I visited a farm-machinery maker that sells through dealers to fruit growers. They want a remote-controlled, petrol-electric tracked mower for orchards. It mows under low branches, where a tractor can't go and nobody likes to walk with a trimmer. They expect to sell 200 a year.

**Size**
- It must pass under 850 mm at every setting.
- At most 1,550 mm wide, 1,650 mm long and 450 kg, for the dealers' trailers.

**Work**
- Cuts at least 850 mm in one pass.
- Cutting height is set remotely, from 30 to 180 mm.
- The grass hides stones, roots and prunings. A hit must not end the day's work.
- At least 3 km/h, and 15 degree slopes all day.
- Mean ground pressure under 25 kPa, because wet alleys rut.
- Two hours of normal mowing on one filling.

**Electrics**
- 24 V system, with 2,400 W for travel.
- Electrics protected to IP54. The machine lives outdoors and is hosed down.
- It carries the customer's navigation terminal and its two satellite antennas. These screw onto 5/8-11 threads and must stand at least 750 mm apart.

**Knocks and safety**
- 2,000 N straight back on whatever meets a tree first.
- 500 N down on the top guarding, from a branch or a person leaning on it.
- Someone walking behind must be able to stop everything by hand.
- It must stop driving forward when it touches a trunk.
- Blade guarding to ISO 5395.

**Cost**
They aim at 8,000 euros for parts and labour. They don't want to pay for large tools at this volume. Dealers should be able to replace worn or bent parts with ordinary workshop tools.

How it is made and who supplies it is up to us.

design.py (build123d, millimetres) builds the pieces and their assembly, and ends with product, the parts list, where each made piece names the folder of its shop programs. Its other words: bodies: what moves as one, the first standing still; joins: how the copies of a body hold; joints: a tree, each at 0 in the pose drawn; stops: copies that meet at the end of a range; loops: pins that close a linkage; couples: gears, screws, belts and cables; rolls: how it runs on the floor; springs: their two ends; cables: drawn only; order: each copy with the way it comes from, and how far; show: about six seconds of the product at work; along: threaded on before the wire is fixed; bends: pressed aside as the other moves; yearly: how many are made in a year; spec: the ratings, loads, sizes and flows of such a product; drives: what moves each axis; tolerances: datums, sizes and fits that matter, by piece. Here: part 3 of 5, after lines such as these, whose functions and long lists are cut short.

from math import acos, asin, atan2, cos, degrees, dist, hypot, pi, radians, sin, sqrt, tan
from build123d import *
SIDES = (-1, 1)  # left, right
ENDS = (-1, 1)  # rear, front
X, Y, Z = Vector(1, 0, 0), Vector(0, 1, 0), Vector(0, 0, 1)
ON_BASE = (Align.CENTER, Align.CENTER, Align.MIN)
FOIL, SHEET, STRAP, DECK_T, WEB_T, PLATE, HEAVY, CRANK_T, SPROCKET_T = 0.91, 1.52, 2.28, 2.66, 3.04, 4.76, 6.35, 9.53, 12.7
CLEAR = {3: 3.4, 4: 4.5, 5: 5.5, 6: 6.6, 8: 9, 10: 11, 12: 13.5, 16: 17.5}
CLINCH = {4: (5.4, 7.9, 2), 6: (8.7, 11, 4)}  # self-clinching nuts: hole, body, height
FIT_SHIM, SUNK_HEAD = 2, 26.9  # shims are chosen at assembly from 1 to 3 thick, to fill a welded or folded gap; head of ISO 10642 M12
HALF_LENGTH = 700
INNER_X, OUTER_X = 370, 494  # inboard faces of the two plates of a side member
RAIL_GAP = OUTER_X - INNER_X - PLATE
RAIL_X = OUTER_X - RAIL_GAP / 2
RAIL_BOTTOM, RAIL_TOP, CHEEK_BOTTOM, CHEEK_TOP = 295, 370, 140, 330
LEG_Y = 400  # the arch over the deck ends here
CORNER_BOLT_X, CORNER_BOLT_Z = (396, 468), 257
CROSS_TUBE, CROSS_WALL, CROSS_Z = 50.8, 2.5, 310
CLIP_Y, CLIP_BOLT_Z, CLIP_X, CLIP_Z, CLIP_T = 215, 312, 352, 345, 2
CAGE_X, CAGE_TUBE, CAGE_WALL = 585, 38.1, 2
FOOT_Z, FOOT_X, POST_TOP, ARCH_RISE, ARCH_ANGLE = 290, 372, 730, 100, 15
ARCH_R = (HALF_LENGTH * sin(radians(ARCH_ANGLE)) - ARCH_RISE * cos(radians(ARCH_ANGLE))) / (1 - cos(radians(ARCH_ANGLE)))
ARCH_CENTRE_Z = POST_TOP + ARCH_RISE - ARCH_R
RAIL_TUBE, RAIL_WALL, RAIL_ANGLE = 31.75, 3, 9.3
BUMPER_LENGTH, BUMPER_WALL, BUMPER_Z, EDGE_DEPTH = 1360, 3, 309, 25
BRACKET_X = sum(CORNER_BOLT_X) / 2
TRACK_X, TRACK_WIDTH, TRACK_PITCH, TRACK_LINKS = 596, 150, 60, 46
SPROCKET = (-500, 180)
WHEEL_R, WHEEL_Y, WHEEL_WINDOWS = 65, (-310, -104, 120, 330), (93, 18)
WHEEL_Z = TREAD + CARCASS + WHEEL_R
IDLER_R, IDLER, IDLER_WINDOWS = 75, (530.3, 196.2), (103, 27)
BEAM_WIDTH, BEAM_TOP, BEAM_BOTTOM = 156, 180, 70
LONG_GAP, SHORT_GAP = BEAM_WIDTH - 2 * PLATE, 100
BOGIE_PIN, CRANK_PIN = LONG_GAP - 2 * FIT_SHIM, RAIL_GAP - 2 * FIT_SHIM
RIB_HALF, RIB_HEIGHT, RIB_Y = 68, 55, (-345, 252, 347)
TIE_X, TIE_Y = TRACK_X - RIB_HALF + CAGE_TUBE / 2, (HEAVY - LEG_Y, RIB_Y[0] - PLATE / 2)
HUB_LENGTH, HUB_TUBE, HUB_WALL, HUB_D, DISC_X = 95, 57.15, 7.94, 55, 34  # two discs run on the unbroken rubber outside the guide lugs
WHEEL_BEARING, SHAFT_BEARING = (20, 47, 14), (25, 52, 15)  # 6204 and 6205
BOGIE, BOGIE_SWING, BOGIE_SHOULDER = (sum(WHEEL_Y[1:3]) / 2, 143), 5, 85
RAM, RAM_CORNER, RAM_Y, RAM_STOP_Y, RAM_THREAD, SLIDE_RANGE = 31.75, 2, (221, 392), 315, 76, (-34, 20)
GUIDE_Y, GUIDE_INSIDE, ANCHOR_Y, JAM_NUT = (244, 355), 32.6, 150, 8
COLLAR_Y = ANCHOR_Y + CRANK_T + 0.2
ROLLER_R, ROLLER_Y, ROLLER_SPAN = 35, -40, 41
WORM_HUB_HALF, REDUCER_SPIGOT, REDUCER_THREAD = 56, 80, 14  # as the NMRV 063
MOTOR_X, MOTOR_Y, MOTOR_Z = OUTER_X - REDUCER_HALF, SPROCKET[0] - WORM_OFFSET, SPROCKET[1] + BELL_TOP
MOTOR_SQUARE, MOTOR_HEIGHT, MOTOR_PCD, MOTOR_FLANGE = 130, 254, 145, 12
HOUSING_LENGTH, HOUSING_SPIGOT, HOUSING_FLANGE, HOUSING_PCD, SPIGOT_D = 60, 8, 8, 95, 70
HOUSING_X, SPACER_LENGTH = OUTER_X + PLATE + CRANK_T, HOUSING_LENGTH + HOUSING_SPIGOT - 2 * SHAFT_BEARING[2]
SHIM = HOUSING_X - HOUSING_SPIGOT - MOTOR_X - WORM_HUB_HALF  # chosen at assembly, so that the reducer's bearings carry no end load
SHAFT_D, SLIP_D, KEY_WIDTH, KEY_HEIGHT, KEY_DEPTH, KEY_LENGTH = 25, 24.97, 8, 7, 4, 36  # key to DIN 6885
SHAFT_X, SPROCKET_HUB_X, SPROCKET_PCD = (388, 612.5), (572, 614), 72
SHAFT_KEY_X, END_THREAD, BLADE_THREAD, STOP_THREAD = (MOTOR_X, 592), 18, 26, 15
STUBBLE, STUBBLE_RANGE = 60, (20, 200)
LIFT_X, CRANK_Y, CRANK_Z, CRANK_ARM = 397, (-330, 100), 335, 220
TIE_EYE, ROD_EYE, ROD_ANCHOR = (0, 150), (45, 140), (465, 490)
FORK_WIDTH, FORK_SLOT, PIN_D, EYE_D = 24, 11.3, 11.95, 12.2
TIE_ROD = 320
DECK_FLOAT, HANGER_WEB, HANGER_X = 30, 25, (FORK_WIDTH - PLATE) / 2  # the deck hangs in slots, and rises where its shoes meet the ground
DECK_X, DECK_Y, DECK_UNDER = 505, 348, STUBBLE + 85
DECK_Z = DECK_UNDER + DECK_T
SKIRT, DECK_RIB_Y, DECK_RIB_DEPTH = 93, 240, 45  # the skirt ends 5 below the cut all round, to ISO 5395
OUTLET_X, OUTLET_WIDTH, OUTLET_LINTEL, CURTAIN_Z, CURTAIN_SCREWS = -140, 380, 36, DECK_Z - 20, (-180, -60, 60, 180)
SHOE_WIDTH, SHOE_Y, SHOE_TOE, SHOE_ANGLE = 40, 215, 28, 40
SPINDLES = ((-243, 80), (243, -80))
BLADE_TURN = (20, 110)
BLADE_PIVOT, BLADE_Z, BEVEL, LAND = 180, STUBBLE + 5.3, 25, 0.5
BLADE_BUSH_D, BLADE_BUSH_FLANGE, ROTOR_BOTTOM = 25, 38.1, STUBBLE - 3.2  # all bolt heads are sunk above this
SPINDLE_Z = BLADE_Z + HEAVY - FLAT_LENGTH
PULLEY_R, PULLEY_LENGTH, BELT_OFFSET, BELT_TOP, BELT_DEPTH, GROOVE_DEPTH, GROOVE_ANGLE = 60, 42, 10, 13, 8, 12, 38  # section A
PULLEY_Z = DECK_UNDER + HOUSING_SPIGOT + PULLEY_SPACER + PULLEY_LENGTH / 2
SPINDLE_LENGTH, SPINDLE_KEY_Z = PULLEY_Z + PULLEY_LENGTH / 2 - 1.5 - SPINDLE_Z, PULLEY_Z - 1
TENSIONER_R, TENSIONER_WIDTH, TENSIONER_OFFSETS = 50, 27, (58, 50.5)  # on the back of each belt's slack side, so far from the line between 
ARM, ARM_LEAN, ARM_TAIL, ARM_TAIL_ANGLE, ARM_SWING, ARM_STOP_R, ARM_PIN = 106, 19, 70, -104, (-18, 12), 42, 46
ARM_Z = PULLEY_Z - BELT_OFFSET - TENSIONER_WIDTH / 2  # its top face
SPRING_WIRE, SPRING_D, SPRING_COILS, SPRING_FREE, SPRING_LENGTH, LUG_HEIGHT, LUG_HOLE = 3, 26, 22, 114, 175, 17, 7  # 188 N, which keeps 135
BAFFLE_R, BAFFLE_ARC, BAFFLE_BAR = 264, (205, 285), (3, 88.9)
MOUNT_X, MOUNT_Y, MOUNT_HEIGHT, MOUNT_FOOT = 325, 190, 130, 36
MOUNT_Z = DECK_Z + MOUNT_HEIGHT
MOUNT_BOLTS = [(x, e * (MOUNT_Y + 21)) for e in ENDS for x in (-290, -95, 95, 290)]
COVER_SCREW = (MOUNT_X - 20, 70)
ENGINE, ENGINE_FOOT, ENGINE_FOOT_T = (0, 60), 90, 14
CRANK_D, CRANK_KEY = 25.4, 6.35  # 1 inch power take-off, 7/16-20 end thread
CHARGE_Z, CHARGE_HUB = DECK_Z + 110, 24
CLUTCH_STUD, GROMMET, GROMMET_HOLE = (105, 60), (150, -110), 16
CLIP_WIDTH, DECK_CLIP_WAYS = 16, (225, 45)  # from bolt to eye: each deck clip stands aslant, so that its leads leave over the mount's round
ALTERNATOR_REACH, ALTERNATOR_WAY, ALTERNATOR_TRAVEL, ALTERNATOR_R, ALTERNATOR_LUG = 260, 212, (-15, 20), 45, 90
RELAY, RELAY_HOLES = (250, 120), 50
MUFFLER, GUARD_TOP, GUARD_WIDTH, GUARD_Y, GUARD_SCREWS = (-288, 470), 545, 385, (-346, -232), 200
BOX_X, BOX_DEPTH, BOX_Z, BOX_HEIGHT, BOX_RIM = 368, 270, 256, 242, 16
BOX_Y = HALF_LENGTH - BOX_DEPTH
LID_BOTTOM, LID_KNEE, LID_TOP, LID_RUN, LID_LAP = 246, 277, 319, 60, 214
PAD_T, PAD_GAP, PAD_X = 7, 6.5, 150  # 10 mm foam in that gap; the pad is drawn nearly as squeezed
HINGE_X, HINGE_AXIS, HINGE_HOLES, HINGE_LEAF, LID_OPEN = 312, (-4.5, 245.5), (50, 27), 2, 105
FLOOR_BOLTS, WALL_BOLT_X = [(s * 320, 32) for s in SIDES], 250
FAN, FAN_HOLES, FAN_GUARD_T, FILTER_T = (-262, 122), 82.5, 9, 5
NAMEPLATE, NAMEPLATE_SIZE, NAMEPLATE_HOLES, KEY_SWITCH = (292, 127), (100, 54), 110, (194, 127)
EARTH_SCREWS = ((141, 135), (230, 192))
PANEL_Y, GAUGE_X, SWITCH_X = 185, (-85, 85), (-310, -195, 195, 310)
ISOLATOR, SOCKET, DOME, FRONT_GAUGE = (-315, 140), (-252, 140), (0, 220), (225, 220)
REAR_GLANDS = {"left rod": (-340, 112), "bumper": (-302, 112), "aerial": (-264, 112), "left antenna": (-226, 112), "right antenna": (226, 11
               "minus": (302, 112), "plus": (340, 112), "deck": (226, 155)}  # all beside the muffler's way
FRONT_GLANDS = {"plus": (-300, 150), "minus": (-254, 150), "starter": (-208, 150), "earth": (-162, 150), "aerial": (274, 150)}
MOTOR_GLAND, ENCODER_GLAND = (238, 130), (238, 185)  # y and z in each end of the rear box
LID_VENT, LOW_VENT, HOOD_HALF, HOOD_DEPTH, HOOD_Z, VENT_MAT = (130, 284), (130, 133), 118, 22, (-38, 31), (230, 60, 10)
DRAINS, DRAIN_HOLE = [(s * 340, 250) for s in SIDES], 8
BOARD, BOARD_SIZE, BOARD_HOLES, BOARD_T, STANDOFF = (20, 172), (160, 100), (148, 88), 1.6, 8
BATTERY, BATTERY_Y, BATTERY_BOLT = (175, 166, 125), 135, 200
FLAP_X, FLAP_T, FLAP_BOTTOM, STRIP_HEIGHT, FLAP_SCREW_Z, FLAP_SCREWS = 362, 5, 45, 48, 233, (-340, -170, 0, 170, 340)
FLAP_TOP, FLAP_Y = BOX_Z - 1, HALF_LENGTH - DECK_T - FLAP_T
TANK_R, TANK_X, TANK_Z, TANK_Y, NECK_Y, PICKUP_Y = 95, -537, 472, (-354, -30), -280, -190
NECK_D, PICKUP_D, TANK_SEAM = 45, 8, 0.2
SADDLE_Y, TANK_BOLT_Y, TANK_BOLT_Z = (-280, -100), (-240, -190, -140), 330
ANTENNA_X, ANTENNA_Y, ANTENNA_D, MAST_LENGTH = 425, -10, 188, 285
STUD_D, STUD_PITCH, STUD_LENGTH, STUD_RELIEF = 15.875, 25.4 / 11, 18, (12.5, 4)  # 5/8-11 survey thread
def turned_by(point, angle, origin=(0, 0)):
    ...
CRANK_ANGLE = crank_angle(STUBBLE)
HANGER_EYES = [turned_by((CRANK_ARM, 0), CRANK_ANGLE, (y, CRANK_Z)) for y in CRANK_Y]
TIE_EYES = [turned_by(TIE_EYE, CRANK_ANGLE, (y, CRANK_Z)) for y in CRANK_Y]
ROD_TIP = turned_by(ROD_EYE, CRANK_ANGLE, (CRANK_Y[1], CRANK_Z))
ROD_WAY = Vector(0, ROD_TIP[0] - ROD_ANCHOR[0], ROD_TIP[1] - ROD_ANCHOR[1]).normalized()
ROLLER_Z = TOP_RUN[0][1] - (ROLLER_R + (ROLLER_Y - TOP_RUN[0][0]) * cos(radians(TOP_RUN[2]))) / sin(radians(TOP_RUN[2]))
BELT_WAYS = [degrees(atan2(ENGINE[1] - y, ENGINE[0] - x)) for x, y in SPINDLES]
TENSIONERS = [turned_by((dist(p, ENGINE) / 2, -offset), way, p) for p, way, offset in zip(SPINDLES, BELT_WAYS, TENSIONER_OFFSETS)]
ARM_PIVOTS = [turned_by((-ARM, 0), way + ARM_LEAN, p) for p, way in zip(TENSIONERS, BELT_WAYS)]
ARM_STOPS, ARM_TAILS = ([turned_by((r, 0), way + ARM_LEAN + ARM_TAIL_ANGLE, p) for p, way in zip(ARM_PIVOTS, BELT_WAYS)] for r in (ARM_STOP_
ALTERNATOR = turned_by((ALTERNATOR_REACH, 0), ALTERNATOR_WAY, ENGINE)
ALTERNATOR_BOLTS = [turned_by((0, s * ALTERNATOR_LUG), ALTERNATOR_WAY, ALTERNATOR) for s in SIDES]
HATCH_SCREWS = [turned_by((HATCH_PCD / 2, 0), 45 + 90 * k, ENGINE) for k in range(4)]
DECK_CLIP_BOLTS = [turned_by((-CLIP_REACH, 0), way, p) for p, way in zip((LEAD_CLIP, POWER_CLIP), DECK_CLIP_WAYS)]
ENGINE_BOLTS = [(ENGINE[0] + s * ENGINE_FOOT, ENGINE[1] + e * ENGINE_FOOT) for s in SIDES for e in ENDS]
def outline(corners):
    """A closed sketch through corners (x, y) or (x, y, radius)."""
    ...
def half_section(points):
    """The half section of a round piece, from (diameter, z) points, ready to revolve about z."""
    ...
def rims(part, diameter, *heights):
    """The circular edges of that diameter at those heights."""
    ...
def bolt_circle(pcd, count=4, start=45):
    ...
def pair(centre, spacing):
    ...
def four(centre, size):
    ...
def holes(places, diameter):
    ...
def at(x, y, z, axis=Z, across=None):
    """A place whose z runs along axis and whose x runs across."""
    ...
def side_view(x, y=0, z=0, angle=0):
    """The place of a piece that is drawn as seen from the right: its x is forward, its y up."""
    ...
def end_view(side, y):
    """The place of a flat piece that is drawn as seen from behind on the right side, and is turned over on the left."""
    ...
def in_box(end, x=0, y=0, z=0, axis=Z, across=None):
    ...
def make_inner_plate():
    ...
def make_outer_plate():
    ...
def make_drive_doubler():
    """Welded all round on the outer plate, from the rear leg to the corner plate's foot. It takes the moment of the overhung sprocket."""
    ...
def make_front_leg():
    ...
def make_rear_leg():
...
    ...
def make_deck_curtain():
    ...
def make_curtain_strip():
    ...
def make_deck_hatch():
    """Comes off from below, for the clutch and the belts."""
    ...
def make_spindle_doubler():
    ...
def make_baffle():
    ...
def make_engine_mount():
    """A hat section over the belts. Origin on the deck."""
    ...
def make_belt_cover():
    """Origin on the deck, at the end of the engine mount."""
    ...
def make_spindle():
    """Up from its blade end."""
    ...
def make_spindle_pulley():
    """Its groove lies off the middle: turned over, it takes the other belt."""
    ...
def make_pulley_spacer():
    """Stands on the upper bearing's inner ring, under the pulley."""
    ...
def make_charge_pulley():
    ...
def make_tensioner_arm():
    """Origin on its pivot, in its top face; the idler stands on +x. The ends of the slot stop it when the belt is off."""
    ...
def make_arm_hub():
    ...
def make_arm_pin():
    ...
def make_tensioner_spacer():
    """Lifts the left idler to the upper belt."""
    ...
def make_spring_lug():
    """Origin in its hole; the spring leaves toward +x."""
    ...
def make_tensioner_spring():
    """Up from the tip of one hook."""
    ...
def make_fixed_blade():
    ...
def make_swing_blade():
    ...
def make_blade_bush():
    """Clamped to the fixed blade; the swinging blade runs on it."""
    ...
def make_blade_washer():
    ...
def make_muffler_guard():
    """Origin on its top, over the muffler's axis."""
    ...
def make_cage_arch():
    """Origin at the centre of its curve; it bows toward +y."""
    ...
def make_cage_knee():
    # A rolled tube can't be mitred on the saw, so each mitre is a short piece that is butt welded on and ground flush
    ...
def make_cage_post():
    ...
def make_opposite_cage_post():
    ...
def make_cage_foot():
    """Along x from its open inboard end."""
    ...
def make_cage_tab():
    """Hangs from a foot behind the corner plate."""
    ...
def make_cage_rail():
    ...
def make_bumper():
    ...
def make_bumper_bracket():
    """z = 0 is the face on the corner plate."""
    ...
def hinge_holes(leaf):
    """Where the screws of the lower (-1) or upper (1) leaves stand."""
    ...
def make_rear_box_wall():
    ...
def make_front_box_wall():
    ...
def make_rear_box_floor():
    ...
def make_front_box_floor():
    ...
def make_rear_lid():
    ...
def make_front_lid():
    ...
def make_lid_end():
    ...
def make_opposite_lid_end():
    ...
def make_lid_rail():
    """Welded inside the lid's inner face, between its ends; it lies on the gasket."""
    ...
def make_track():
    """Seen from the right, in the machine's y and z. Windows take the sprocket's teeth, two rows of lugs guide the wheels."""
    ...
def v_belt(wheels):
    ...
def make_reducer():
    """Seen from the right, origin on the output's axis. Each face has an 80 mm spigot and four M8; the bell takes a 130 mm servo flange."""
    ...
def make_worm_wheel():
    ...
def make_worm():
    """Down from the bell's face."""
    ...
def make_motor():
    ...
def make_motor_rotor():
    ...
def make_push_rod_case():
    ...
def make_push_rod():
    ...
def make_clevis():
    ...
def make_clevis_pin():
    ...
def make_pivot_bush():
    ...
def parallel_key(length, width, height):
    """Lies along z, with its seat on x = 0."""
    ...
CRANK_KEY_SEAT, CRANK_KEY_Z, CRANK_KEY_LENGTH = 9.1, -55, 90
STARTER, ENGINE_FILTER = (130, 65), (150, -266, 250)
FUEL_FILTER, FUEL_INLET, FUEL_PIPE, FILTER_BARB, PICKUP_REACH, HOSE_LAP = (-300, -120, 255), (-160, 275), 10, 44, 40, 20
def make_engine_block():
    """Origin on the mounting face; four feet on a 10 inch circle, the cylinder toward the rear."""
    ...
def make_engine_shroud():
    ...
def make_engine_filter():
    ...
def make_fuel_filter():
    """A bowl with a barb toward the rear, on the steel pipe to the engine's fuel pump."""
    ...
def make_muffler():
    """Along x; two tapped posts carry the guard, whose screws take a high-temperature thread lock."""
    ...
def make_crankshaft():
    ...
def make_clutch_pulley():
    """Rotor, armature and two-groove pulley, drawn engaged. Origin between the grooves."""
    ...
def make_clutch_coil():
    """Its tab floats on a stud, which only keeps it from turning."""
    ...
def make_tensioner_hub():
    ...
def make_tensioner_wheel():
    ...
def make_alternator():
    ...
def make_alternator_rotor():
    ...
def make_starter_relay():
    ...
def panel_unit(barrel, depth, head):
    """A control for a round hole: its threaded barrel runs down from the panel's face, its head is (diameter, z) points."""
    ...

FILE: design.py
def hinge_leaf(way):
    """A leaf that lies against the panel (+y) and reaches down (-1) or up (1) from the pin, which runs along x."""
    face = -HINGE_AXIS[0]
    with BuildPart() as leaf:
        with BuildSketch(Plane.XZ.offset(-face)):
            with Locations((0, way * 13.5)):
                RectangleRounded(80, 18, 4)
            add(holes(pair((0, way * HINGE_HOLES[1] / 2), HINGE_HOLES[0]), CLEAR[4]), mode=Mode.SUBTRACT)
        extrude(amount=HINGE_LEAF)
        for start, end in ([(-13, 13)] if way > 0 else [(-36, -13.2), (13.2, 36)]):
            extrude(Plane.YZ.offset(start) * holes([(0, 0)], 8), end - start)
            extrude(Plane.YZ.offset(start) * outline([(1, 0), (face, way * 1.5), (face, way * 5), (face - HINGE_LEAF, way * 5)]), end - start)
    return leaf.part


def make_hinge_base():
    with BuildPart() as base:
        add(hinge_leaf(-1))
        extrude(Plane.YZ * holes([(0, 0)], 4), 14, both=True)
    return base.part


def make_hinge_wing():
    """Its lug meets the other leaf when the lid stands open."""
    face = -HINGE_AXIS[0] - HINGE_LEAF
    with BuildPart() as wing:
        add(hinge_leaf(1))
        extrude(Plane.YZ * outline([turned_by(p, -LID_OPEN) for p in ((0, -2), (0, -9), (face, -9), (face, -2))]), 10, both=True)
        extrude(Plane.YZ * holes([(0, 0)], 4.05), 14, both=True, mode=Mode.SUBTRACT)
    return wing.part


def make_lid_screw():
    return panel_unit(6, 10, [(12, 0), (12, 10), (24, 10), (24, 15, 1), (0, 15)])


def make_antenna_base():
    with BuildPart() as base:
        revolve(half_section([(STUD_D, 0), (46, 0), (52, 18), (ANTENNA_D - 14, 36), (0, 36), (0, STUD_LENGTH + 3), (STUD_D, STUD_LENGTH + 3)]), Axis.Z)
        extrude(Plane.XY.offset(8) * holes([(-45, 0)], 14), 20)  # TNC socket
    return base.part


def make_antenna_dome():
    with BuildPart() as dome:
        with BuildSketch(Plane.XZ):
            with BuildLine():
                Polyline((0, 68), (0, 36), (ANTENNA_D / 2, 36), (ANTENNA_D / 2, 42))
                RadiusArc((ANTENNA_D / 2, 42), (0, 68), -183)
            make_face()
        revolve(axis=Axis.Z)
    return dome.part


def make_safety_edge():
    half = RAIL_TUBE / 2 - 3
    with BuildPart() as edge:
        with BuildSketch(Plane.YZ):
            add(outline([(0, -half), (EDGE_DEPTH, -half, 11), (EDGE_DEPTH, half, 11), (0, half)]))
            with Locations((13, 0)):
                Circle(8, mode=Mode.SUBTRACT)
        extrude(amount=BUMPER_LENGTH / 2, both=True)
    return edge.part


def tube_plug(size, wall):
    with BuildPart() as plug:
        with BuildSketch():
            RectangleRounded(size, size, wall + 1)
        extrude(amount=3)
        with BuildSketch():
            RectangleRounded(size - 2 * wall, size - 2 * wall, 1)
            Rectangle(size - 2 * wall - 4, size - 2 * wall - 4, mode=Mode.SUBTRACT)
        extrude(amount=-12)
    return plug.part


def make_filler_neck():
    """Origin on the tank's top."""
    with BuildPart() as neck:
        revolve(half_section([(40, -10), (NECK_D + 0.6, -10), (NECK_D + 0.6, 8), (NECK_D, 8), (NECK_D, 28), (40, 28)]), Axis.Z)
    return neck.part


def make_filler_cap():
    with BuildPart() as cap:
        revolve(half_section([(NECK_D, 14), (70, 14), (70, 38, 6), (0, 40), (0, 28), (NECK_D, 28)]), Axis.Z)
        with Locations((0, 0, 26)), PolarLocations(38, 10):
            Cylinder(6, 30, mode=Mode.SUBTRACT)
    return cap.part


def make_fuel_pickup():
    with BuildPart() as pickup:
        with BuildLine(Plane.XZ):
            FilletPolyline((0, 8 - 2 * TANK_R), (0, 22), (PICKUP_REACH, 22), radius=14)
        with BuildSketch(Plane.XY.offset(8 - 2 * TANK_R)):
            Circle(PICKUP_D / 2)
            Circle(PICKUP_D / 2 - 1, mode=Mode.SUBTRACT)
        sweep()
    return pickup.part


def make_grommet():
    """Origin on the sheet's top."""
    with BuildPart() as grommet:
        revolve(half_section([(6, 2), (22, 2), (22, 0), (GROMMET_HOLE, 0), (GROMMET_HOLE, -PLATE), (GROMMET_HOLE + 2, -PLATE), (GROMMET_HOLE - 2, -PLATE - 4), (6, -PLATE - 4)]), Axis.Z)
    return grommet.part


def make_drain_valve():
    """A rubber beak that lets water out and no dust in. Origin on the floor's top."""
    with BuildPart() as valve:
        revolve(half_section([(4, 1), (12, 1), (12, 0), (DRAIN_HOLE, 0), (DRAIN_HOLE, -SHEET), (DRAIN_HOLE + 1.2, -SHEET), (3, -12), (0, -12), (0, -10), (4, -4)]), Axis.Z)
    return valve.part


def make_vent_mat():
    with BuildPart() as mat:
        Box(*VENT_MAT, align=ON_BASE)
    return mat.part


def make_battery_pad():
    with BuildPart() as pad:
        Box(38, 38, PAD_T, align=ON_BASE)
    return pad.part


def cable_clip(bore, reach):
    """z runs out of the plate along its bolt; the loop lies toward +x."""
    rise = bore / 2 + 1.5
    with BuildPart() as clip:
        with BuildSketch(Plane.XZ):
            with Locations((reach, rise)):
                Circle(rise)
            add(outline([(-9, 0), (reach, 0), (reach, CLIP_T), (-9, CLIP_T)]))
            with Locations((reach, rise)):
                Circle(bore / 2, mode=Mode.SUBTRACT)
        extrude(amount=CLIP_WIDTH / 2, both=True)
        extrude(holes([(0, 0)], CLEAR[6]), CLIP_T, mode=Mode.SUBTRACT)
    return clip.part


def make_hose_end():
    """The end of the fuel hose in its ear clamp, pushed onto a tube that ends at z = 0."""
    with BuildPart() as end:
        revolve(half_section([(PICKUP_D, -HOSE_LAP), (12, -HOSE_LAP), (12, -14), (13.5, -14), (13.5, -7), (12, -7), (12, 0), (PICKUP_D, 0)]), Axis.Z)
        with Locations((8, 0, -10.5)):
            Box(4, 5, 7)
    return end.part


# ---------------------------------------------------------------- standard parts

HEXAGON = {4: (7, 2.8), 6: (10, 4), 8: (13, 5.3), 10: (16, 6.4), 11.11: (15.9, 7.1), 12: (18, 7.5), 16: (24, 10)}  # across flats, head height


def hexagon(size, height):
    flats = HEXAGON[size][0]
    with BuildPart() as body:
        with BuildSketch():
            RegularPolygon(flats / 2, 6, major_radius=False)
        extrude(amount=height)
        revolve(half_section([(0, 0), (1.2 * flats, 0), (1.2 * flats, height - 0.06 * flats), (flats - 0.2, height), (0, height)]), Axis.Z, mode=Mode.INTERSECT)
    return body.part


def hex_bolt(size, length):
    with BuildPart() as bolt:
        add(hexagon(size, HEXAGON[size][1]))
        extrude(holes([(0, 0)], size), -length)
    return bolt.part


def thin_nut(size, height):
    with BuildPart() as nut:
        add(hexagon(size, height))
        Hole(size / 2)
    return nut.part


def lock_nut(size):
    metal, overall = {4: (3.2, 5), 6: (5.2, 7), 8: (6.8, 9.2), 10: (8.4, 11.4), 12: (10.8, 14.4)}[size]
    with BuildPart() as nut:
        add(hexagon(size, metal))
        revolve(half_section([(0, metal), (0.93 * HEXAGON[size][0], metal), (0.8 * HEXAGON[size][0], overall), (0, overall)]), Axis.Z)
        Hole(size / 2)
    return nut.part


def socket_screw(size, length, head, key, key_depth):
    with BuildPart() as screw:
        revolve(half_section([(0, -length), (size, -length), *head, (0, head[-1][1])]), Axis.Z)
        with BuildSketch(Plane.XY.offset(head[-1][1])):
            RegularPolygon(key / 2, 6, major_radius=False)
        extrude(amount=-key_depth, mode=Mode.SUBTRACT)
    return screw.part


def cap_screw(size, length):
    head, key = {3: (5.5, 2.5), 8: (13, 6)}[size]
    return socket_screw(size, length, [(size, 0), (head, 0), (head, size)], key, 0.55 * size)


def button_screw(size, length):
    head, height, key = {4: (7.6, 2.2, 2.5), 5: (9.5, 2.75, 3), 6: (10.5, 3.3, 4)}[size]
    return socket_screw(size, length, [(size, 0), (head, 0), (head, 0.15 * height), (0.8 * head, 0.65 * height), (1.25 * key, height)], key, 0.6 * height)


def sunk_screw(length):
    return socket_screw(12, length, [(12, (12 - SUNK_HEAD) / 2), (SUNK_HEAD, 0)], 8, 4.5)


def plain_rod(diameter, length):
    with BuildPart() as rod:
        extrude(holes([(0, 0)], diameter), length)
    return rod.part


def inner_ring(bearing):
    with BuildPart() as ring:
        add(plain_washer(bearing[0] + 10.4, bearing[0], bearing[2]))
        chamfer(rims(ring, bearing[0], 0, bearing[2]), 0.6)
    return ring.part


def outer_ring(bearing):
    with BuildPart() as ring:
        add(plain_washer(bearing[1], bearing[0] + 10.6, bearing[2]))
        chamfer(rims(ring, bearing[1], 0, bearing[2]), 0.6)
    return ring.part


def make_e_clip():
    with BuildPart() as clip:
        with BuildSketch():
            Circle(18.5 / 2)
            Circle(4.5, mode=Mode.SUBTRACT)
            Rectangle(12, 7.6, align=(Align.MIN, Align.CENTER), mode=Mode.SUBTRACT)
        extrude(amount=1.1)
    return clip.part


def clinch_nut(size):
    hole, body, height = CLINCH[size]
    with BuildPart() as nut:
        revolve(half_section([(size, -0.9), (hole, -0.9), (hole, 0), (body, 0), (body, height), (size, height)]), Axis.Z)
    return nut.part


# ---------------------------------------------------------------- where the pieces stand; copies count from left to right, then from rear to front

WHEELS = [(WHEEL_Y[0], WHEEL_Z, LONG_GAP, PLATE), (WHEEL_Y[1], WHEEL_Z, SHORT_GAP, PLATE), (WHEEL_Y[2], WHEEL_Z, SHORT_GAP, PLATE), (WHEEL_Y[3], WHEEL_Z, LONG_GAP, PLATE), (*IDLER, SHORT_GAP, CRANK_T)]
AXLES = [(s * TRACK_X, *wheel) for s in SIDES for wheel in WHEELS]  # x, y, z, gap between the cheeks, their thickness
PIVOTS = [(s * TRACK_X, *BOGIE, BOGIE_PIN) for s in SIDES] + [(s * RAIL_X, y, CRANK_Z, CRANK_PIN) for s in SIDES for y in CRANK_Y]
AXLE_HEADS = [(at(s * (TRACK_X - gap / 2 - cheek), y, z, -s * X), gap + 2 * cheek) for s in SIDES for y, z, gap, cheek in WHEELS]  # each with its bolt's grip
BOGIE_HEADS = [(at(s * (TRACK_X - BEAM_WIDTH / 2), *BOGIE, -s * X), BEAM_WIDTH) for s in SIDES]
CRANK_HEADS = [(at(s * INNER_X, y, CRANK_Z, -s * X), RAIL_GAP + 2 * PLATE) for s in SIDES for y in CRANK_Y]
HOUSINGS = [at(s * HOUSING_X, *SPROCKET, s * X) for s in SIDES] + [at(*p, DECK_UNDER, -Z) for p in SPINDLES]
ROTORS = [Pos(*p) * Rot(0, 0, turn) for p, turn in zip(SPINDLES, BLADE_TURN)]
TIPS = [rotor * Rot(0, 0, turn) * Pos(BLADE_PIVOT, 0) for rotor in ROTORS for turn in (0, 180)]
LIFT_PINS = [(s, *eye) for s in SIDES for eye in (*HANGER_EYES, *TIE_EYES, ROD_TIP, ROD_ANCHOR)]
ON_ENGINE = Pos(*ENGINE, MOUNT_Z)
ON_ALTERNATOR = Pos(*ALTERNATOR, MOUNT_Z) * Rot(0, 0, ALTERNATOR_WAY)
SHAFT_ENDS = [at(s * x, *SPROCKET, way * s * X) for s in SIDES for x, way in ((MOTOR_X - WORM_HUB_HALF, -1), (SPROCKET_HUB_X[1], 1))] + [at(*p, PULLEY_Z + PULLEY_LENGTH / 2) for p in SPINDLES]
CRANK_NOSE = at(*ENGINE, PULLEY_Z - 20, -Z)
BELT_WHEELS = [[(*SPINDLES[0], PULLEY_R), (*TENSIONERS[0], -TENSIONER_R), (*ENGINE, PULLEY_R)],
               [(*SPINDLES[1], PULLEY_R), (*TENSIONERS[1], -TENSIONER_R), (*ENGINE, PULLEY_R)],
               [(*ENGINE, PULLEY_R), (*ALTERNATOR, ALTERNATOR_R)]]
ARMS = [Pos(*p, ARM_Z) * Rot(0, 0, way + ARM_LEAN) for p, way in zip(ARM_PIVOTS, BELT_WAYS)]
ARM_HUBS = [Pos(*p, DECK_Z + PLATE + ARM_PIN / 2) for p in ARM_PIVOTS]
BELT_IDLERS = [Pos(*p, ARM_Z + lift) for p, lift in zip(TENSIONERS, (2 * BELT_OFFSET, 0))]
SPRING_WAYS = [Vector(*turned_by((1, 0), way)) for way in BELT_WAYS]
HOOK_SEAT, SPRING_RUN = LUG_HOLE / 2 - SPRING_WIRE - 0.3, sqrt(SPRING_LENGTH**2 - (ARM_Z - DECK_Z) ** 2)
ARM_HOOKS = [Vector(*p, ARM_Z + LUG_HEIGHT) + HOOK_SEAT * way for p, way in zip(ARM_TAILS, SPRING_WAYS)]
DECK_HOOKS = [p + SPRING_RUN * way + (DECK_Z - ARM_Z) * Z for p, way in zip(ARM_HOOKS, SPRING_WAYS)]
SPRING_LUGS = [at(*(p - f * HOOK_SEAT * way), f * way.cross(Z), f * way) for way, *hooks in zip(SPRING_WAYS, ARM_HOOKS, DECK_HOOKS) for f, p in zip((1, -1), hooks)]
CURTAIN = at(OUTLET_X, -DECK_Y, CURTAIN_Z, -Y)
POST_X, POST_Y = CAGE_X - CAGE_TUBE / 2, HALF_LENGTH - CAGE_TUBE / 2
BUMPER_Y = HALF_LENGTH + PLATE + RAIL_TUBE / 2
TANK_TOP = TANK_Z + TANK_R

GLANDS = {**{f"{name} encoder": in_box(-1, s * BOX_X, *ENCODER_GLAND, s * X) for s, name in zip(SIDES, ("left", "right"))},
          **{name: in_box(-1, x, BOX_DEPTH, z, Y) for name, (x, z) in REAR_GLANDS.items()},
          **{f"front {name}": in_box(1, x, BOX_DEPTH, z, Y) for name, (x, z) in FRONT_GLANDS.items()}}
MOTOR_GLANDS = [in_box(-1, s * BOX_X, *MOTOR_GLAND, s * X) for s in SIDES]
VENTS = [(e, LID_VENT, BOX_DEPTH + SHEET) for e in ENDS] + [(1, LOW_VENT, BOX_DEPTH)]  # box, middle, outside of the sheet
HINGE_SCREWS = [(in_box(e, x, 0, z, -Y), leaf) for e in ENDS for leaf in (-1, 1) for x, z in hinge_holes(leaf)]
STOP_BUTTON, SWITCHES, IGNITION = in_box(-1, 0, PANEL_Y, LID_TOP), [in_box(-1, x, PANEL_Y, LID_TOP) for x in SWITCH_X], in_box(-1, KEY_SWITCH[0], 0, KEY_SWITCH[1], -Y)
GAUGES = [in_box(-1, x, PANEL_Y, LID_TOP) for x in GAUGE_X] + [in_box(1, *FRONT_GAUGE, LID_TOP)]
AERIAL, MAIN_SWITCH, CHARGER = in_box(1, *DOME, LID_TOP), in_box(1, ISOLATOR[0], 0, ISOLATOR[1], -Y), in_box(1, SOCKET[0], 0, SOCKET[1], -Y)
BEHIND_PANEL = Pos(0, 0, -SHEET) * Rot(180, 0, 0)
BOARD_Z = STANDOFF + BOARD_T
BATTERY_X = BATTERY[0] / 2 + 0.05


def copies(places, piece):
    return [place * piece for place in places]


def facing(side):
    """Turns a piece that is drawn for the right side, or for the rear, about z."""
    return Rot(0, 0, 90 - 90 * side)


def under(thickness):
    """From a screw's head to its nut."""
    return Pos(0, 0, -thickness) * Rot(180, 0, 0)


MOUNT_HEADS = [at(*p, DECK_Z + PLATE) for p in MOUNT_BOLTS]
HOUSING_HEADS = [at(x + u, y + v, DECK_Z + DECK_T) for x, y in SPINDLES for u, v in bolt_circle(HOUSING_PCD)]
ENGINE_HEADS = [at(*p, MOUNT_Z + ENGINE_FOOT_T) for p in ENGINE_BOLTS + ALTERNATOR_BOLTS]
FLOOR_HEADS = [in_box(e, *p, SHEET) for e in ENDS for p in FLOOR_BOLTS]
WALL_HEADS = [in_box(e, s * WALL_BOLT_X, BOX_DEPTH + CROSS_TUBE, CROSS_Z - BOX_Z, Y) for e in ENDS for s in SIDES]
BATTERY_HEADS = [in_box(1, s * BATTERY_BOLT, BATTERY_Y, 2 * SHEET + STRAP) for s in SIDES]
TANK_HEADS = [at(-OUTER_X - 2 * PLATE, y, TANK_BOLT_Z, -X) for y in TANK_BOLT_Y]
ROLLER_HEADS = [at(s * (TRACK_X + ROLLER_SPAN / 2 + PLATE), ROLLER_Y, ROLLER_Z, s * X) for s in SIDES]
FAN_HEADS = [in_box(-1, x, -FAN_GUARD_T, z, -Y) for x, z in four(FAN, (FAN_HOLES, FAN_HOLES))]
CORNER_HEADS = [(at(s * x, e * (HALF_LENGTH + bracket), CORNER_BOLT_Z, e * Y), bracket + 2 * PLATE + FIT_SHIM) for e, bracket in zip(ENDS, (0, PLATE)) for s in SIDES for x in CORNER_BOLT_X]
CLIPS = [(at(s * INNER_X, e * CLIP_Y, CLIP_BOLT_Z, -s * X), PLATE) for s in SIDES for e in ENDS] + [(Pos(*p, MOUNT_Z) * Rot(0, 0, way), PLATE) for p, way in zip(DECK_CLIP_BOLTS, DECK_CLIP_WAYS)]
CLIP_HEADS = [p * under(plate) for p, plate in CLIPS[:4]] + [p * Pos(0, 0, CLIP_T) for p, _ in CLIPS[4:]]  # the side members' bolts point inboard, away from the rising hangers
COVER_HEADS = [at(s * COVER_SCREW[0], e * (MOUNT_Y + SHEET), DECK_Z + COVER_SCREW[1], e * Y) for s in SIDES for e in ENDS]
HATCH_HEADS = [at(*p, DECK_UNDER - DECK_T, -Z) for p in HATCH_SCREWS]
CURTAIN_HEADS = [CURTAIN * Pos(x, 0, FLAP_T + DECK_T) for x in CURTAIN_SCREWS]
NAMEPLATE_HEADS = [in_box(-1, x, -FOIL, z, -Y) for x, z in pair(NAMEPLATE, NAMEPLATE_HOLES)]
EARTH_HEADS = [in_box(-1, x, 0, z, -Y) for x, z in EARTH_SCREWS]
HOSE_ENDS = [at(TANK_X + PICKUP_REACH, PICKUP_Y, TANK_TOP + 22, X), ON_ENGINE * Pos(*FUEL_FILTER) * at(0, -FILTER_BARB, 0, -Y)]

if __name__ == "__main__":
    assembly = Compound(children=[
        *copies([side_view(s * (INNER_X + PLATE / 2)) for s in SIDES], make_inner_plate()),  # Inner plate
        *copies([side_view(s * (OUTER_X + PLATE / 2)) for s in SIDES], make_outer_plate()),  # Outer plate
        *copies([end_view(s, HEAVY / 2 - LEG_Y) for s in SIDES], make_rear_leg()),  # Rear leg
        *copies([end_view(s, LEG_Y - HEAVY / 2) for s in SIDES], make_front_leg()),  # Front leg
        *copies([end_view(s, e * (HALF_LENGTH - PLATE / 2)) for s in SIDES for e in ENDS], make_corner_plate()),  # Corner plate
        *copies([side_view(s * (HOUSING_X - CRANK_T / 2)) for s in SIDES], make_drive_doubler()),  # Drive doubler
        *copies([Pos(s * RAIL_X, (HALF_LENGTH - CAGE_TUBE - 8 + LEG_Y) / 2, CHEEK_TOP - PLATE / 2) for s in SIDES], make_corner_cover()),  # Corner cover
        *copies([Pos(s * RAIL_X, ANTENNA_Y, RAIL_TOP - PLATE / 2) * facing(s) for s in SIDES], make_antenna_shelf()),  # Antenna shelf
        *copies([side_view(s * LIFT_X) for s in SIDES], make_rod_lug()),  # Rod lug
        *copies([Pos(0, e * (BOX_Y - CROSS_TUBE / 2), CROSS_Z) for e in ENDS], make_cross_tube()),  # Cross tube
        *copies([end_view(1, e * (LEG_Y - HEAVY / 2)) for e in ENDS], make_cross_web()),  # Cross web
        *copies([at(s * WALL_BOLT_X, e * (BOX_Y - CROSS_TUBE / 2), CROSS_Z, Y) for e in ENDS for s in SIDES], make_crush_tube()),  # Crush tube
        *copies([Pos(0, e * FLAP_Y, BOX_Z) * facing(-e) for e in ENDS], make_end_angle()),  # End angle
        *copies([Pos(s * TRACK_X, 0, 0) for s in SIDES], make_track_beam()),  # Track beam
        *copies([at(s * TRACK_X, y, BEAM_TOP, -Y) for s in SIDES for y in RIB_Y], make_beam_rib()),  # Beam rib
        *copies([Pos(s * TIE_X, TIE_Y[0], BEAM_TOP + CAGE_TUBE / 2) for s in SIDES], make_beam_tie()),  # Beam tie
        *copies([at(s * TRACK_X, LEG_Y - HEAVY / 2, 0, -Y) for s in SIDES], make_beam_end()),  # Beam end
        *copies([Pos(s * TRACK_X, RAM_STOP_Y, BEAM_TOP) for s in SIDES], make_ram_guide()),  # Ram guide
        *copies([at(s * TRACK_X, ANCHOR_Y + CRANK_T / 2, IDLER[1], -Y) for s in SIDES], make_screw_anchor()),  # Screw anchor
        *copies([side_view(s * TRACK_X + f * (ROLLER_SPAN + PLATE) / 2, ROLLER_Y, ROLLER_Z) for s in SIDES for f in SIDES], make_roller_ear()),  # Roller ear
        *copies([side_view(x, y, z) for x, y, z, *_ in AXLES], make_wheel_hub()),  # Wheel hub
        *copies([at(s * TRACK_X + f * DISC_X, y, WHEEL_Z, f * X) for s in SIDES for y in WHEEL_Y for f in SIDES], make_road_wheel()),  # Road wheel
        *copies([at(s * TRACK_X + f * DISC_X, *IDLER, f * X) for s in SIDES for f in SIDES], make_idler_wheel()),  # Idler wheel
        *copies([side_view(x, y, z) for x, y, z, gap, _ in AXLES if gap == LONG_GAP], make_long_axle()),  # Long axle
        *copies([side_view(x, y, z) for x, y, z, gap, _ in AXLES if gap == SHORT_GAP], make_short_axle()),  # Short axle
        *copies(rings := [at(x + f * (HUB_LENGTH / 2 - WHEEL_BEARING[2]), y, z, f * X) for x, y, z, *_ in AXLES for f in SIDES], inner_ring(WHEEL_BEARING)),  # Wheel bearing inner ring
        *copies(rings, outer_ring(WHEEL_BEARING)),  # Wheel bearing outer ring
        *copies([at(x + f * HUB_LENGTH / 2, y, z, f * X) for x, y, z, gap, _ in AXLES if gap == LONG_GAP for f in SIDES], make_long_sleeve()),  # Long sleeve
        *copies([at(x + f * gap / 2, y, z, -f * X) for x, y, z, gap, _ in AXLES for f in SIDES], shim := plain_washer(25, 10.5, FIT_SHIM)),  # Axle shim
        *copies([AXLE_HEADS[i][0] for i in (0, 3, 5, 8)], m10x170 := hex_bolt(10, 170)),  # Long axle bolt
        *copies([AXLE_HEADS[i][0] for i in (1, 2, 6, 7)], hex_bolt(10, 120)),  # Short axle bolt
        *copies([AXLE_HEADS[i][0] for i in (4, 9)], hex_bolt(10, 130)),  # Idler axle bolt
        *copies([p * under(grip) for p, grip in AXLE_HEADS], plain10 := thin_nut(10, 8.4)),  # Axle nut with thread lock
        *copies([side_view(s * TRACK_X + f * (SHORT_GAP + PLATE) / 2, *BOGIE) for s in SIDES for f in SIDES], make_bogie_arm()),  # Bogie arm
        *copies([side_view(*p[:3]) for p in PIVOTS[:2]], make_bogie_hub()),  # Bogie hub
        *copies([side_view(*p[:3]) for p in PIVOTS[:2]], make_bogie_pin()),  # Bogie pin
        *copies([side_view(*p[:3]) for p in PIVOTS[2:]], make_crank_hub()),  # Crank hub
        *copies([side_view(*p[:3]) for p in PIVOTS[2:]], make_crank_pin()),  # Crank pin
        *copies([at(x + f * pivot_half(pin), y, z, f * X) for x, y, z, pin in PIVOTS for f in SIDES] + [p * at(0, 0, f * pivot_half(ARM_PIN), f * Z) for p in ARM_HUBS for f in SIDES], make_pivot_bush()),  # Pivot bush
        *copies([at(x + f * pin / 2, y, z, f * X) for x, y, z, pin in PIVOTS for f in SIDES], shim),  # Pivot shim
        *copies([p for p, _ in BOGIE_HEADS], m10x170),  # Bogie bolt
        *copies([p for p, _ in CRANK_HEADS], hex_bolt(10, 140)),  # Crank bolt
        *copies([p * under(grip) for p, grip in BOGIE_HEADS + CRANK_HEADS], plain10),  # Pivot nut with thread lock
        *copies([Pos(s * TRACK_X, RAM_Y[0], IDLER[1]) for s in SIDES], make_idler_ram()),  # Idler ram
        *copies([Pos(s * TRACK_X, RAM_Y[1] + RAM / 2, IDLER[1]) for s in SIDES], make_fork_bridge()),  # Fork bridge
        *copies([side_view(s * TRACK_X + f * (SHORT_GAP + CRANK_T) / 2, *IDLER) for s in SIDES for f in SIDES], make_fork_arm()),  # Fork arm
        *copies([Pos(s * TRACK_X, RAM_STOP_Y, IDLER[1] + RAM / 2) for s in SIDES], cap_screw(8, 12)),  # Stop screw with thread lock
        *copies([at(s * TRACK_X, ANCHOR_Y - 0.2, IDLER[1], -Y) for s in SIDES], hex_bolt(16, 110)),  # Tension screw
        *copies([at(s * TRACK_X, y, IDLER[1], Y) for s in SIDES for y in (COLLAR_Y, COLLAR_Y + JAM_NUT, RAM_Y[0] - JAM_NUT)], thin_nut(16, JAM_NUT)),  # Jam nut
        *copies([side_view(s * TRACK_X, ROLLER_Y, ROLLER_Z) for s in SIDES], make_top_roller()),  # Top roller
        *copies([side_view(s * TRACK_X, ROLLER_Y, ROLLER_Z) for s in SIDES], make_roller_sleeve()),  # Roller sleeve
        *copies(ROLLER_HEADS, hex_bolt(10, 65)),  # Roller bolt
        *copies([p * under(ROLLER_SPAN + 2 * PLATE) for p in ROLLER_HEADS], nut10 := lock_nut(10)),  # Roller nut
        *copies([side_view(s * TRACK_X) for s in SIDES], make_track()),  # Track
        *copies([side_view(s * MOTOR_X, *SPROCKET) for s in SIDES], make_reducer()),  # Reducer case
        *copies([side_view(s * MOTOR_X, *SPROCKET, 90) for s in SIDES], make_worm_wheel()),  # Worm wheel
        *copies(motors := [Pos(s * MOTOR_X, MOTOR_Y, MOTOR_Z) for s in SIDES], make_worm()),  # Worm
        *copies(motors, make_motor()),  # Track motor
        *copies(motors, make_motor_rotor()),  # Track motor rotor
        *copies([m * Pos(*p, MOTOR_FLANGE) for m in motors for p in bolt_circle(MOTOR_PCD)], cap_screw(8, 25)),  # Motor screw with thread lock
        *copies(HOUSINGS, make_bearing_housing()),  # Bearing housing
        *copies(rings := [h * Pos(0, 0, z) for h in HOUSINGS for z in (-HOUSING_SPIGOT, HOUSING_LENGTH - SHAFT_BEARING[2])], inner_ring(SHAFT_BEARING)),  # Shaft bearing inner ring
        *copies(rings, outer_ring(SHAFT_BEARING)),  # Shaft bearing outer ring
        *copies([h * Pos(0, 0, SHAFT_BEARING[2] - HOUSING_SPIGOT) for h in HOUSINGS], make_bearing_spacer()),  # Bearing spacer
        *copies([h * Pos(0, 0, -HOUSING_SPIGOT - SHIM) for h in HOUSINGS[:2]], plain_washer(35, SHAFT_D + 0.1, SHIM)),  # Shim
        *copies([h * Pos(*p, HOUSING_FLANGE) for h in HOUSINGS[:2] for p in bolt_circle(HOUSING_PCD)], cap_screw(8, 35)),  # Reducer screw with thread lock
        *copies([at(s * SHAFT_X[0], *SPROCKET, s * X) for s in SIDES], make_drive_shaft()),  # Drive shaft
        *copies([at(s * x, *SPROCKET, s * X) * Pos(SHAFT_D / 2 - KEY_DEPTH, 0) for s in SIDES for x in SHAFT_KEY_X] + [r * Pos(SHAFT_D / 2 - KEY_DEPTH, 0, SPINDLE_KEY_Z) for r in ROTORS], parallel_key(KEY_LENGTH, KEY_WIDTH, KEY_HEIGHT)),  # Key
        *copies([at(s * SPROCKET_HUB_X[0], *SPROCKET, s * X) for s in SIDES], make_sprocket_hub()),  # Sprocket hub
        *copies([side_view(s * TRACK_X, *SPROCKET) for s in SIDES], make_sprocket()),  # Sprocket
        *copies([at(s * (TRACK_X + SPROCKET_T / 2), *SPROCKET, s * X) * Pos(*p) for s in SIDES for p in bolt_circle(SPROCKET_PCD)], hex_bolt(10, 25)),  # Sprocket screw with thread lock
        *copies([*SHAFT_ENDS, CRANK_NOSE, *[p * at(0, 0, f * ARM_PIN / 2, f * Z) for p in ARM_HUBS for f in SIDES]], make_end_washer()),  # End washer
        *copies([p * Pos(0, 0, PLATE) for p in SHAFT_ENDS], m10 := hex_bolt(10, 20)),  # End screw with thread lock
        *copies([side_view(s * LIFT_X, CRANK_Y[0], CRANK_Z, CRANK_ANGLE) for s in SIDES], make_rear_crank()),  # Rear lift crank
        *copies([side_view(s * LIFT_X, CRANK_Y[1], CRANK_Z, CRANK_ANGLE) for s in SIDES], make_front_crank()),  # Front lift crank
        *copies([at(s * LIFT_X, *ROD_ANCHOR, ROD_WAY) for s in SIDES], make_push_rod_case()),  # Push rod case
        *copies([at(s * LIFT_X, *ROD_TIP, -ROD_WAY) for s in SIDES], make_push_rod()),  # Push rod
        *copies(clevises := [at(s * LIFT_X, *eye, -e * Y) for s in SIDES for e, eye in zip(ENDS, TIE_EYES)], make_clevis()),  # Clevis
        *copies([p * Pos(0, 0, 72) for p in clevises], thin_nut(12, 6)),  # Clevis nut
        *copies([at(s * LIFT_X, (TIE_EYES[0][0] + TIE_EYES[1][0] + TIE_ROD) / 2, TIE_EYES[0][1], Y) for s in SIDES], plain_rod(12, -TIE_ROD)),  # Tie rod
        *copies(pins := [at(s * (LIFT_X - FORK_WIDTH / 2), y, z, s * X, -Z) for s, y, z in LIFT_PINS], make_clevis_pin()),  # Clevis pin
        *copies([p * Pos(0, 0, FORK_WIDTH + 0.42) for p in pins], make_e_clip()),  # Pin clip
        Pos(0, 0, DECK_Z) * make_deck(),  # Deck-1
        *copies([side_view(s * LIFT_X + f * HANGER_X, 0, DECK_Z) for s in SIDES for f in SIDES], make_hanger()),  # Hanger
        *copies([at(s * (LIFT_X + FORK_WIDTH / 2), y, DECK_Z, -s * Y, s * X) for s in SIDES for y, _ in HANGER_EYES], make_hanger_gusset()),  # Hanger gusset
        *copies([at(0, e * DECK_RIB_Y, DECK_UNDER, -Y) for e in ENDS], make_deck_rib()),  # Deck rib
        *copies([Pos(s * (DECK_X - SHOE_WIDTH / 2), 0, DECK_Z - SKIRT) * facing(e) for s in SIDES for e in ENDS], make_deck_shoe()),  # Deck shoe
        CURTAIN * make_deck_curtain(),  # Deck curtain-1
        CURTAIN * Pos(0, 0, FLAP_T) * make_curtain_strip(),  # Curtain strip-1
        *copies(CURTAIN_HEADS, button_screw(6, 20)),  # Curtain screw
        *copies([p * under(FLAP_T + 2 * DECK_T) for p in CURTAIN_HEADS], nut6 := lock_nut(6)),  # Curtain nut
        *copies([Pos(*p, DECK_Z) for p in SPINDLES], make_spindle_doubler()),  # Spindle doubler
        *copies([Pos(*p, DECK_UNDER - BAFFLE_BAR[1] / 2) * Rot(0, 0, BAFFLE_ARC[0] + 180 * k) for k, p in enumerate(SPINDLES)], make_baffle()),  # Baffle
        *copies(HOUSING_HEADS, hex_bolt(8, 25)),  # Housing bolt
        *copies([p * under(2 * DECK_T + HOUSING_FLANGE) for p in HOUSING_HEADS], nut8 := lock_nut(8)),  # Housing nut
        *copies([r * Pos(0, 0, SPINDLE_Z) for r in ROTORS], make_spindle()),  # Spindle
        *copies([r * Pos(0, 0, PULLEY_Z) * Rot(180 * k, 0, 0) for k, r in enumerate(ROTORS)], make_spindle_pulley()),  # Spindle pulley
        *copies([r * Pos(0, 0, DECK_UNDER + HOUSING_SPIGOT) for r in ROTORS], make_pulley_spacer()),  # Pulley spacer
        *copies([r * Pos(0, 0, BLADE_Z) for r in ROTORS], make_fixed_blade()),  # Fixed blade
        *copies([r * Pos(0, 0, BLADE_Z) for r in ROTORS], make_blade_washer()),  # Blade washer
        *copies([r * at(0, 0, ROTOR_BOTTOM, -Z) for r in ROTORS], sunk_screw(30)),  # Blade bolt with thread lock
        *copies([t * at(0, 0, ROTOR_BOTTOM, -Z) for t in TIPS], sunk_screw(35)),  # Swing bolt
        *copies([t * Pos(0, 0, STUBBLE) for t in TIPS], make_swing_blade()),  # Swinging blade
        *copies([t * Pos(0, 0, BLADE_Z) for t in TIPS], make_blade_bush()),  # Blade bush
        *copies([t * Pos(0, 0, BLADE_Z + HEAVY) for t in TIPS], lock_nut(12)),  # Blade nut
        *copies(ARMS, make_tensioner_arm()),  # Tensioner arm
        *copies(ARM_HUBS, make_arm_hub()),  # Arm hub
        *copies(ARM_HUBS, make_arm_pin()),  # Arm pin
        *copies([Pos(*p, DECK_Z + ARM_PIN + 2 * PLATE) for p in ARM_PIVOTS], hex_bolt(10, 80)),  # Tensioner bolt
        *copies([at(*p, DECK_UNDER, -Z) for p in ARM_PIVOTS], plain_washer(20, 10.5, 2)),  # Tensioner washer
        *copies([at(*p, DECK_UNDER - 2, -Z) for p in ARM_PIVOTS], nut10),  # Tensioner nut
        *copies([at(*p, DECK_UNDER, -Z) for p in ARM_STOPS], m8x20 := hex_bolt(8, 20)),  # Arm stop with thread lock
        *copies([Pos(*p, DECK_Z) for p in ARM_STOPS], thin_nut(8, 4)),  # Arm stop nut
        *copies(SPRING_LUGS, make_spring_lug()),  # Spring lug
        *copies([at(*a, b - a, way.cross(Z)) for a, b, way in zip(ARM_HOOKS, DECK_HOOKS, SPRING_WAYS)], make_tensioner_spring()),  # Tensioner spring
        Pos(*TENSIONERS[0], ARM_Z) * make_tensioner_spacer(),  # Tensioner spacer-1
        *copies(BELT_IDLERS, make_tensioner_hub()),  # Tensioner hub
        *copies(BELT_IDLERS, make_tensioner_wheel()),  # Tensioner wheel
        BELT_IDLERS[0] * Pos(0, 0, TENSIONER_WIDTH) * hex_bolt(10, 60),  # Long idler screw with thread lock-1
        BELT_IDLERS[1] * Pos(0, 0, TENSIONER_WIDTH) * hex_bolt(10, 40),  # Short idler screw with thread lock-1
        Pos(0, 0, PULLEY_Z + BELT_OFFSET) * v_belt(BELT_WHEELS[0]),  # Left blade belt-1
        Pos(0, 0, PULLEY_Z - BELT_OFFSET) * v_belt(BELT_WHEELS[1]),  # Right blade belt-1
        Pos(0, 0, CHARGE_Z) * v_belt(BELT_WHEELS[2]),  # Alternator belt-1
        Pos(0, 0, DECK_Z) * make_engine_mount(),  # Engine mount-1
        Pos(*GROMMET, MOUNT_Z) * make_grommet(),  # Grommet-1
        *copies(MOUNT_HEADS, m8x20),  # Mount bolt
        *copies([p * under(PLATE + DECK_T) for p in MOUNT_HEADS], nut8),  # Mount nut
        *copies([Pos(s * MOUNT_X, 0, DECK_Z) * facing(s) for s in SIDES], make_belt_cover()),  # Belt cover
        *copies(COVER_HEADS + HATCH_HEADS, m6 := hex_bolt(6, 12)),  # Cover screw with thread lock
        *copies([p * under(SHEET + PLATE) for p in COVER_HEADS] + [p * under(2 * DECK_T) for p in HATCH_HEADS], clinch_nut(6)),  # Cover nut
        Pos(*ENGINE, DECK_UNDER - DECK_T) * make_deck_hatch(),  # Deck hatch-1
        ON_ENGINE * make_engine_block(),  # Engine block-1
        ON_ENGINE * make_engine_shroud(),  # Engine shroud-1
        ON_ENGINE * Pos(*ENGINE_FILTER) * make_engine_filter(),  # Engine filter bowl-1
        ON_ENGINE * Pos(*FUEL_FILTER) * make_fuel_filter(),  # Fuel filter-1
        Pos(0, *MUFFLER) * make_muffler(),  # Muffler-1
        ON_ENGINE * make_crankshaft(),  # Crankshaft-1
        Pos(0, MUFFLER[0], GUARD_TOP) * make_muffler_guard(),  # Muffler guard-1
        *copies([Pos(*p, GUARD_TOP) for p in pair((0, MUFFLER[0]), GUARD_SCREWS)], m6),  # Guard screw with thread lock
        *copies(ENGINE_HEADS, hex_bolt(8, 30)),  # Engine bolt
        *copies([p * under(ENGINE_FOOT_T + PLATE) for p in ENGINE_HEADS], nut8),  # Engine nut
        ON_ENGINE * Pos(CRANK_KEY_SEAT, 0, CRANK_KEY_Z) * parallel_key(CRANK_KEY_LENGTH, CRANK_KEY, CRANK_KEY),  # Crankshaft key-1
        Pos(*ENGINE, CHARGE_Z) * make_charge_pulley(),  # Charge pulley-1

        Pos(*ENGINE, PULLEY_Z) * make_clutch_pulley(),  # Clutch pulley-1
        Pos(*ENGINE, PULLEY_Z) * make_clutch_coil(),  # Clutch coil-1
        CRANK_NOSE * Pos(0, 0, PLATE) * hex_bolt(11.11, 31.75),  # Crankshaft bolt with thread lock-1
        Pos(*CLUTCH_STUD, MOUNT_Z) * hex_bolt(8, 50),  # Clutch stud-1
        Pos(*CLUTCH_STUD, MOUNT_Z) * under(PLATE) * nut8,  # Clutch stud nut-1
        ON_ALTERNATOR * make_alternator(),  # Alternator-1
        ON_ALTERNATOR * make_alternator_rotor(),  # Alternator rotor-1
        Pos(*RELAY, MOUNT_Z) * make_starter_relay(),  # Starter relay-1
        *copies([at(*p, MOUNT_Z - PLATE, -Z) for p in pair(RELAY, RELAY_HOLES)], button_screw(5, 12)),  # Relay screw with thread lock
        *copies([side_view(s * POST_X, 0, ARCH_CENTRE_Z) for s in SIDES], make_cage_arch()),  # Cage arch
        *copies([Pos(s * POST_X, 0, ARCH_CENTRE_Z) * Rot(0, 0, 90 * e) * Rot(0, ARCH_ANGLE, 0) * Pos(0, 0, ARCH_R - CAGE_TUBE / 2) for s in SIDES for e in ENDS], make_cage_knee()),  # Cage knee
        *copies([Pos(s * POST_X, -s * POST_Y, FOOT_Z) * facing(s) for s in SIDES], make_cage_post()),  # Cage post
        *copies([Pos(s * POST_X, s * POST_Y, FOOT_Z) * facing(s) for s in SIDES], make_opposite_cage_post()),  # Opposite cage post
        *copies([Pos(s * FOOT_X, e * POST_Y, FOOT_Z + CAGE_TUBE / 2) * facing(s) for s in SIDES for e in ENDS], make_cage_foot()),  # Cage foot
        *copies([at(s * FOOT_X, e * POST_Y, FOOT_Z + CAGE_TUBE / 2, -s * X) for s in SIDES for e in ENDS], tube_plug(CAGE_TUBE, CAGE_WALL)),  # Foot plug
        *copies([at(s * BRACKET_X, e * (HALF_LENGTH - 1.5 * PLATE - FIT_SHIM), 0, -Y) for s in SIDES for e in ENDS], make_cage_tab()),  # Cage tab
        *copies([Pos(0, 0, ARCH_CENTRE_Z) * Rot(-e * RAIL_ANGLE, 0, 0) * Pos(0, 0, ARCH_R - CAGE_TUBE / 2) for e in ENDS], make_cage_rail()),  # Cage rail
        *copies([p * under(grip - PLATE - FIT_SHIM) for p, grip in CORNER_HEADS], shim),  # Cage shim
        *copies([p for p, _ in CORNER_HEADS], hex_bolt(10, 30)),  # Corner bolt
        *copies([p * under(grip) for p, grip in CORNER_HEADS], nut10),  # Corner nut
        Pos(0, BUMPER_Y, BUMPER_Z) * make_bumper(),  # Bumper-1
        *copies([at(s * BRACKET_X, HALF_LENGTH, 0, -Y) for s in SIDES], make_bumper_bracket()),  # Bumper bracket
        *copies([at(s * BUMPER_LENGTH / 2, BUMPER_Y, BUMPER_Z, s * X) for s in SIDES], tube_plug(RAIL_TUBE, BUMPER_WALL)),  # Bumper plug
        Pos(0, BUMPER_Y + RAIL_TUBE / 2, BUMPER_Z) * make_safety_edge(),  # Safety edge-1
        in_box(-1) * make_rear_box_wall(),  # Rear box wall-1
        in_box(-1) * make_rear_box_floor(),  # Rear box floor-1
        in_box(-1) * make_rear_lid(),  # Rear lid-1
        in_box(1) * make_front_box_wall(),  # Front box wall-1
        in_box(1) * make_front_box_floor(),  # Front box floor-1
        in_box(1) * make_front_lid(),  # Front lid-1
        *copies([in_box(e, SHEET / 2 - BOX_X, 0, 0, X, Y) for e in ENDS], make_lid_end()),  # Lid end
        *copies([in_box(e, BOX_X - SHEET / 2, 0, 0, X, Y) for e in ENDS], make_opposite_lid_end()),  # Opposite lid end
        *copies([in_box(e, 0, BOX_DEPTH, LID_BOTTOM) for e in ENDS], make_lid_rail()),  # Lid rail
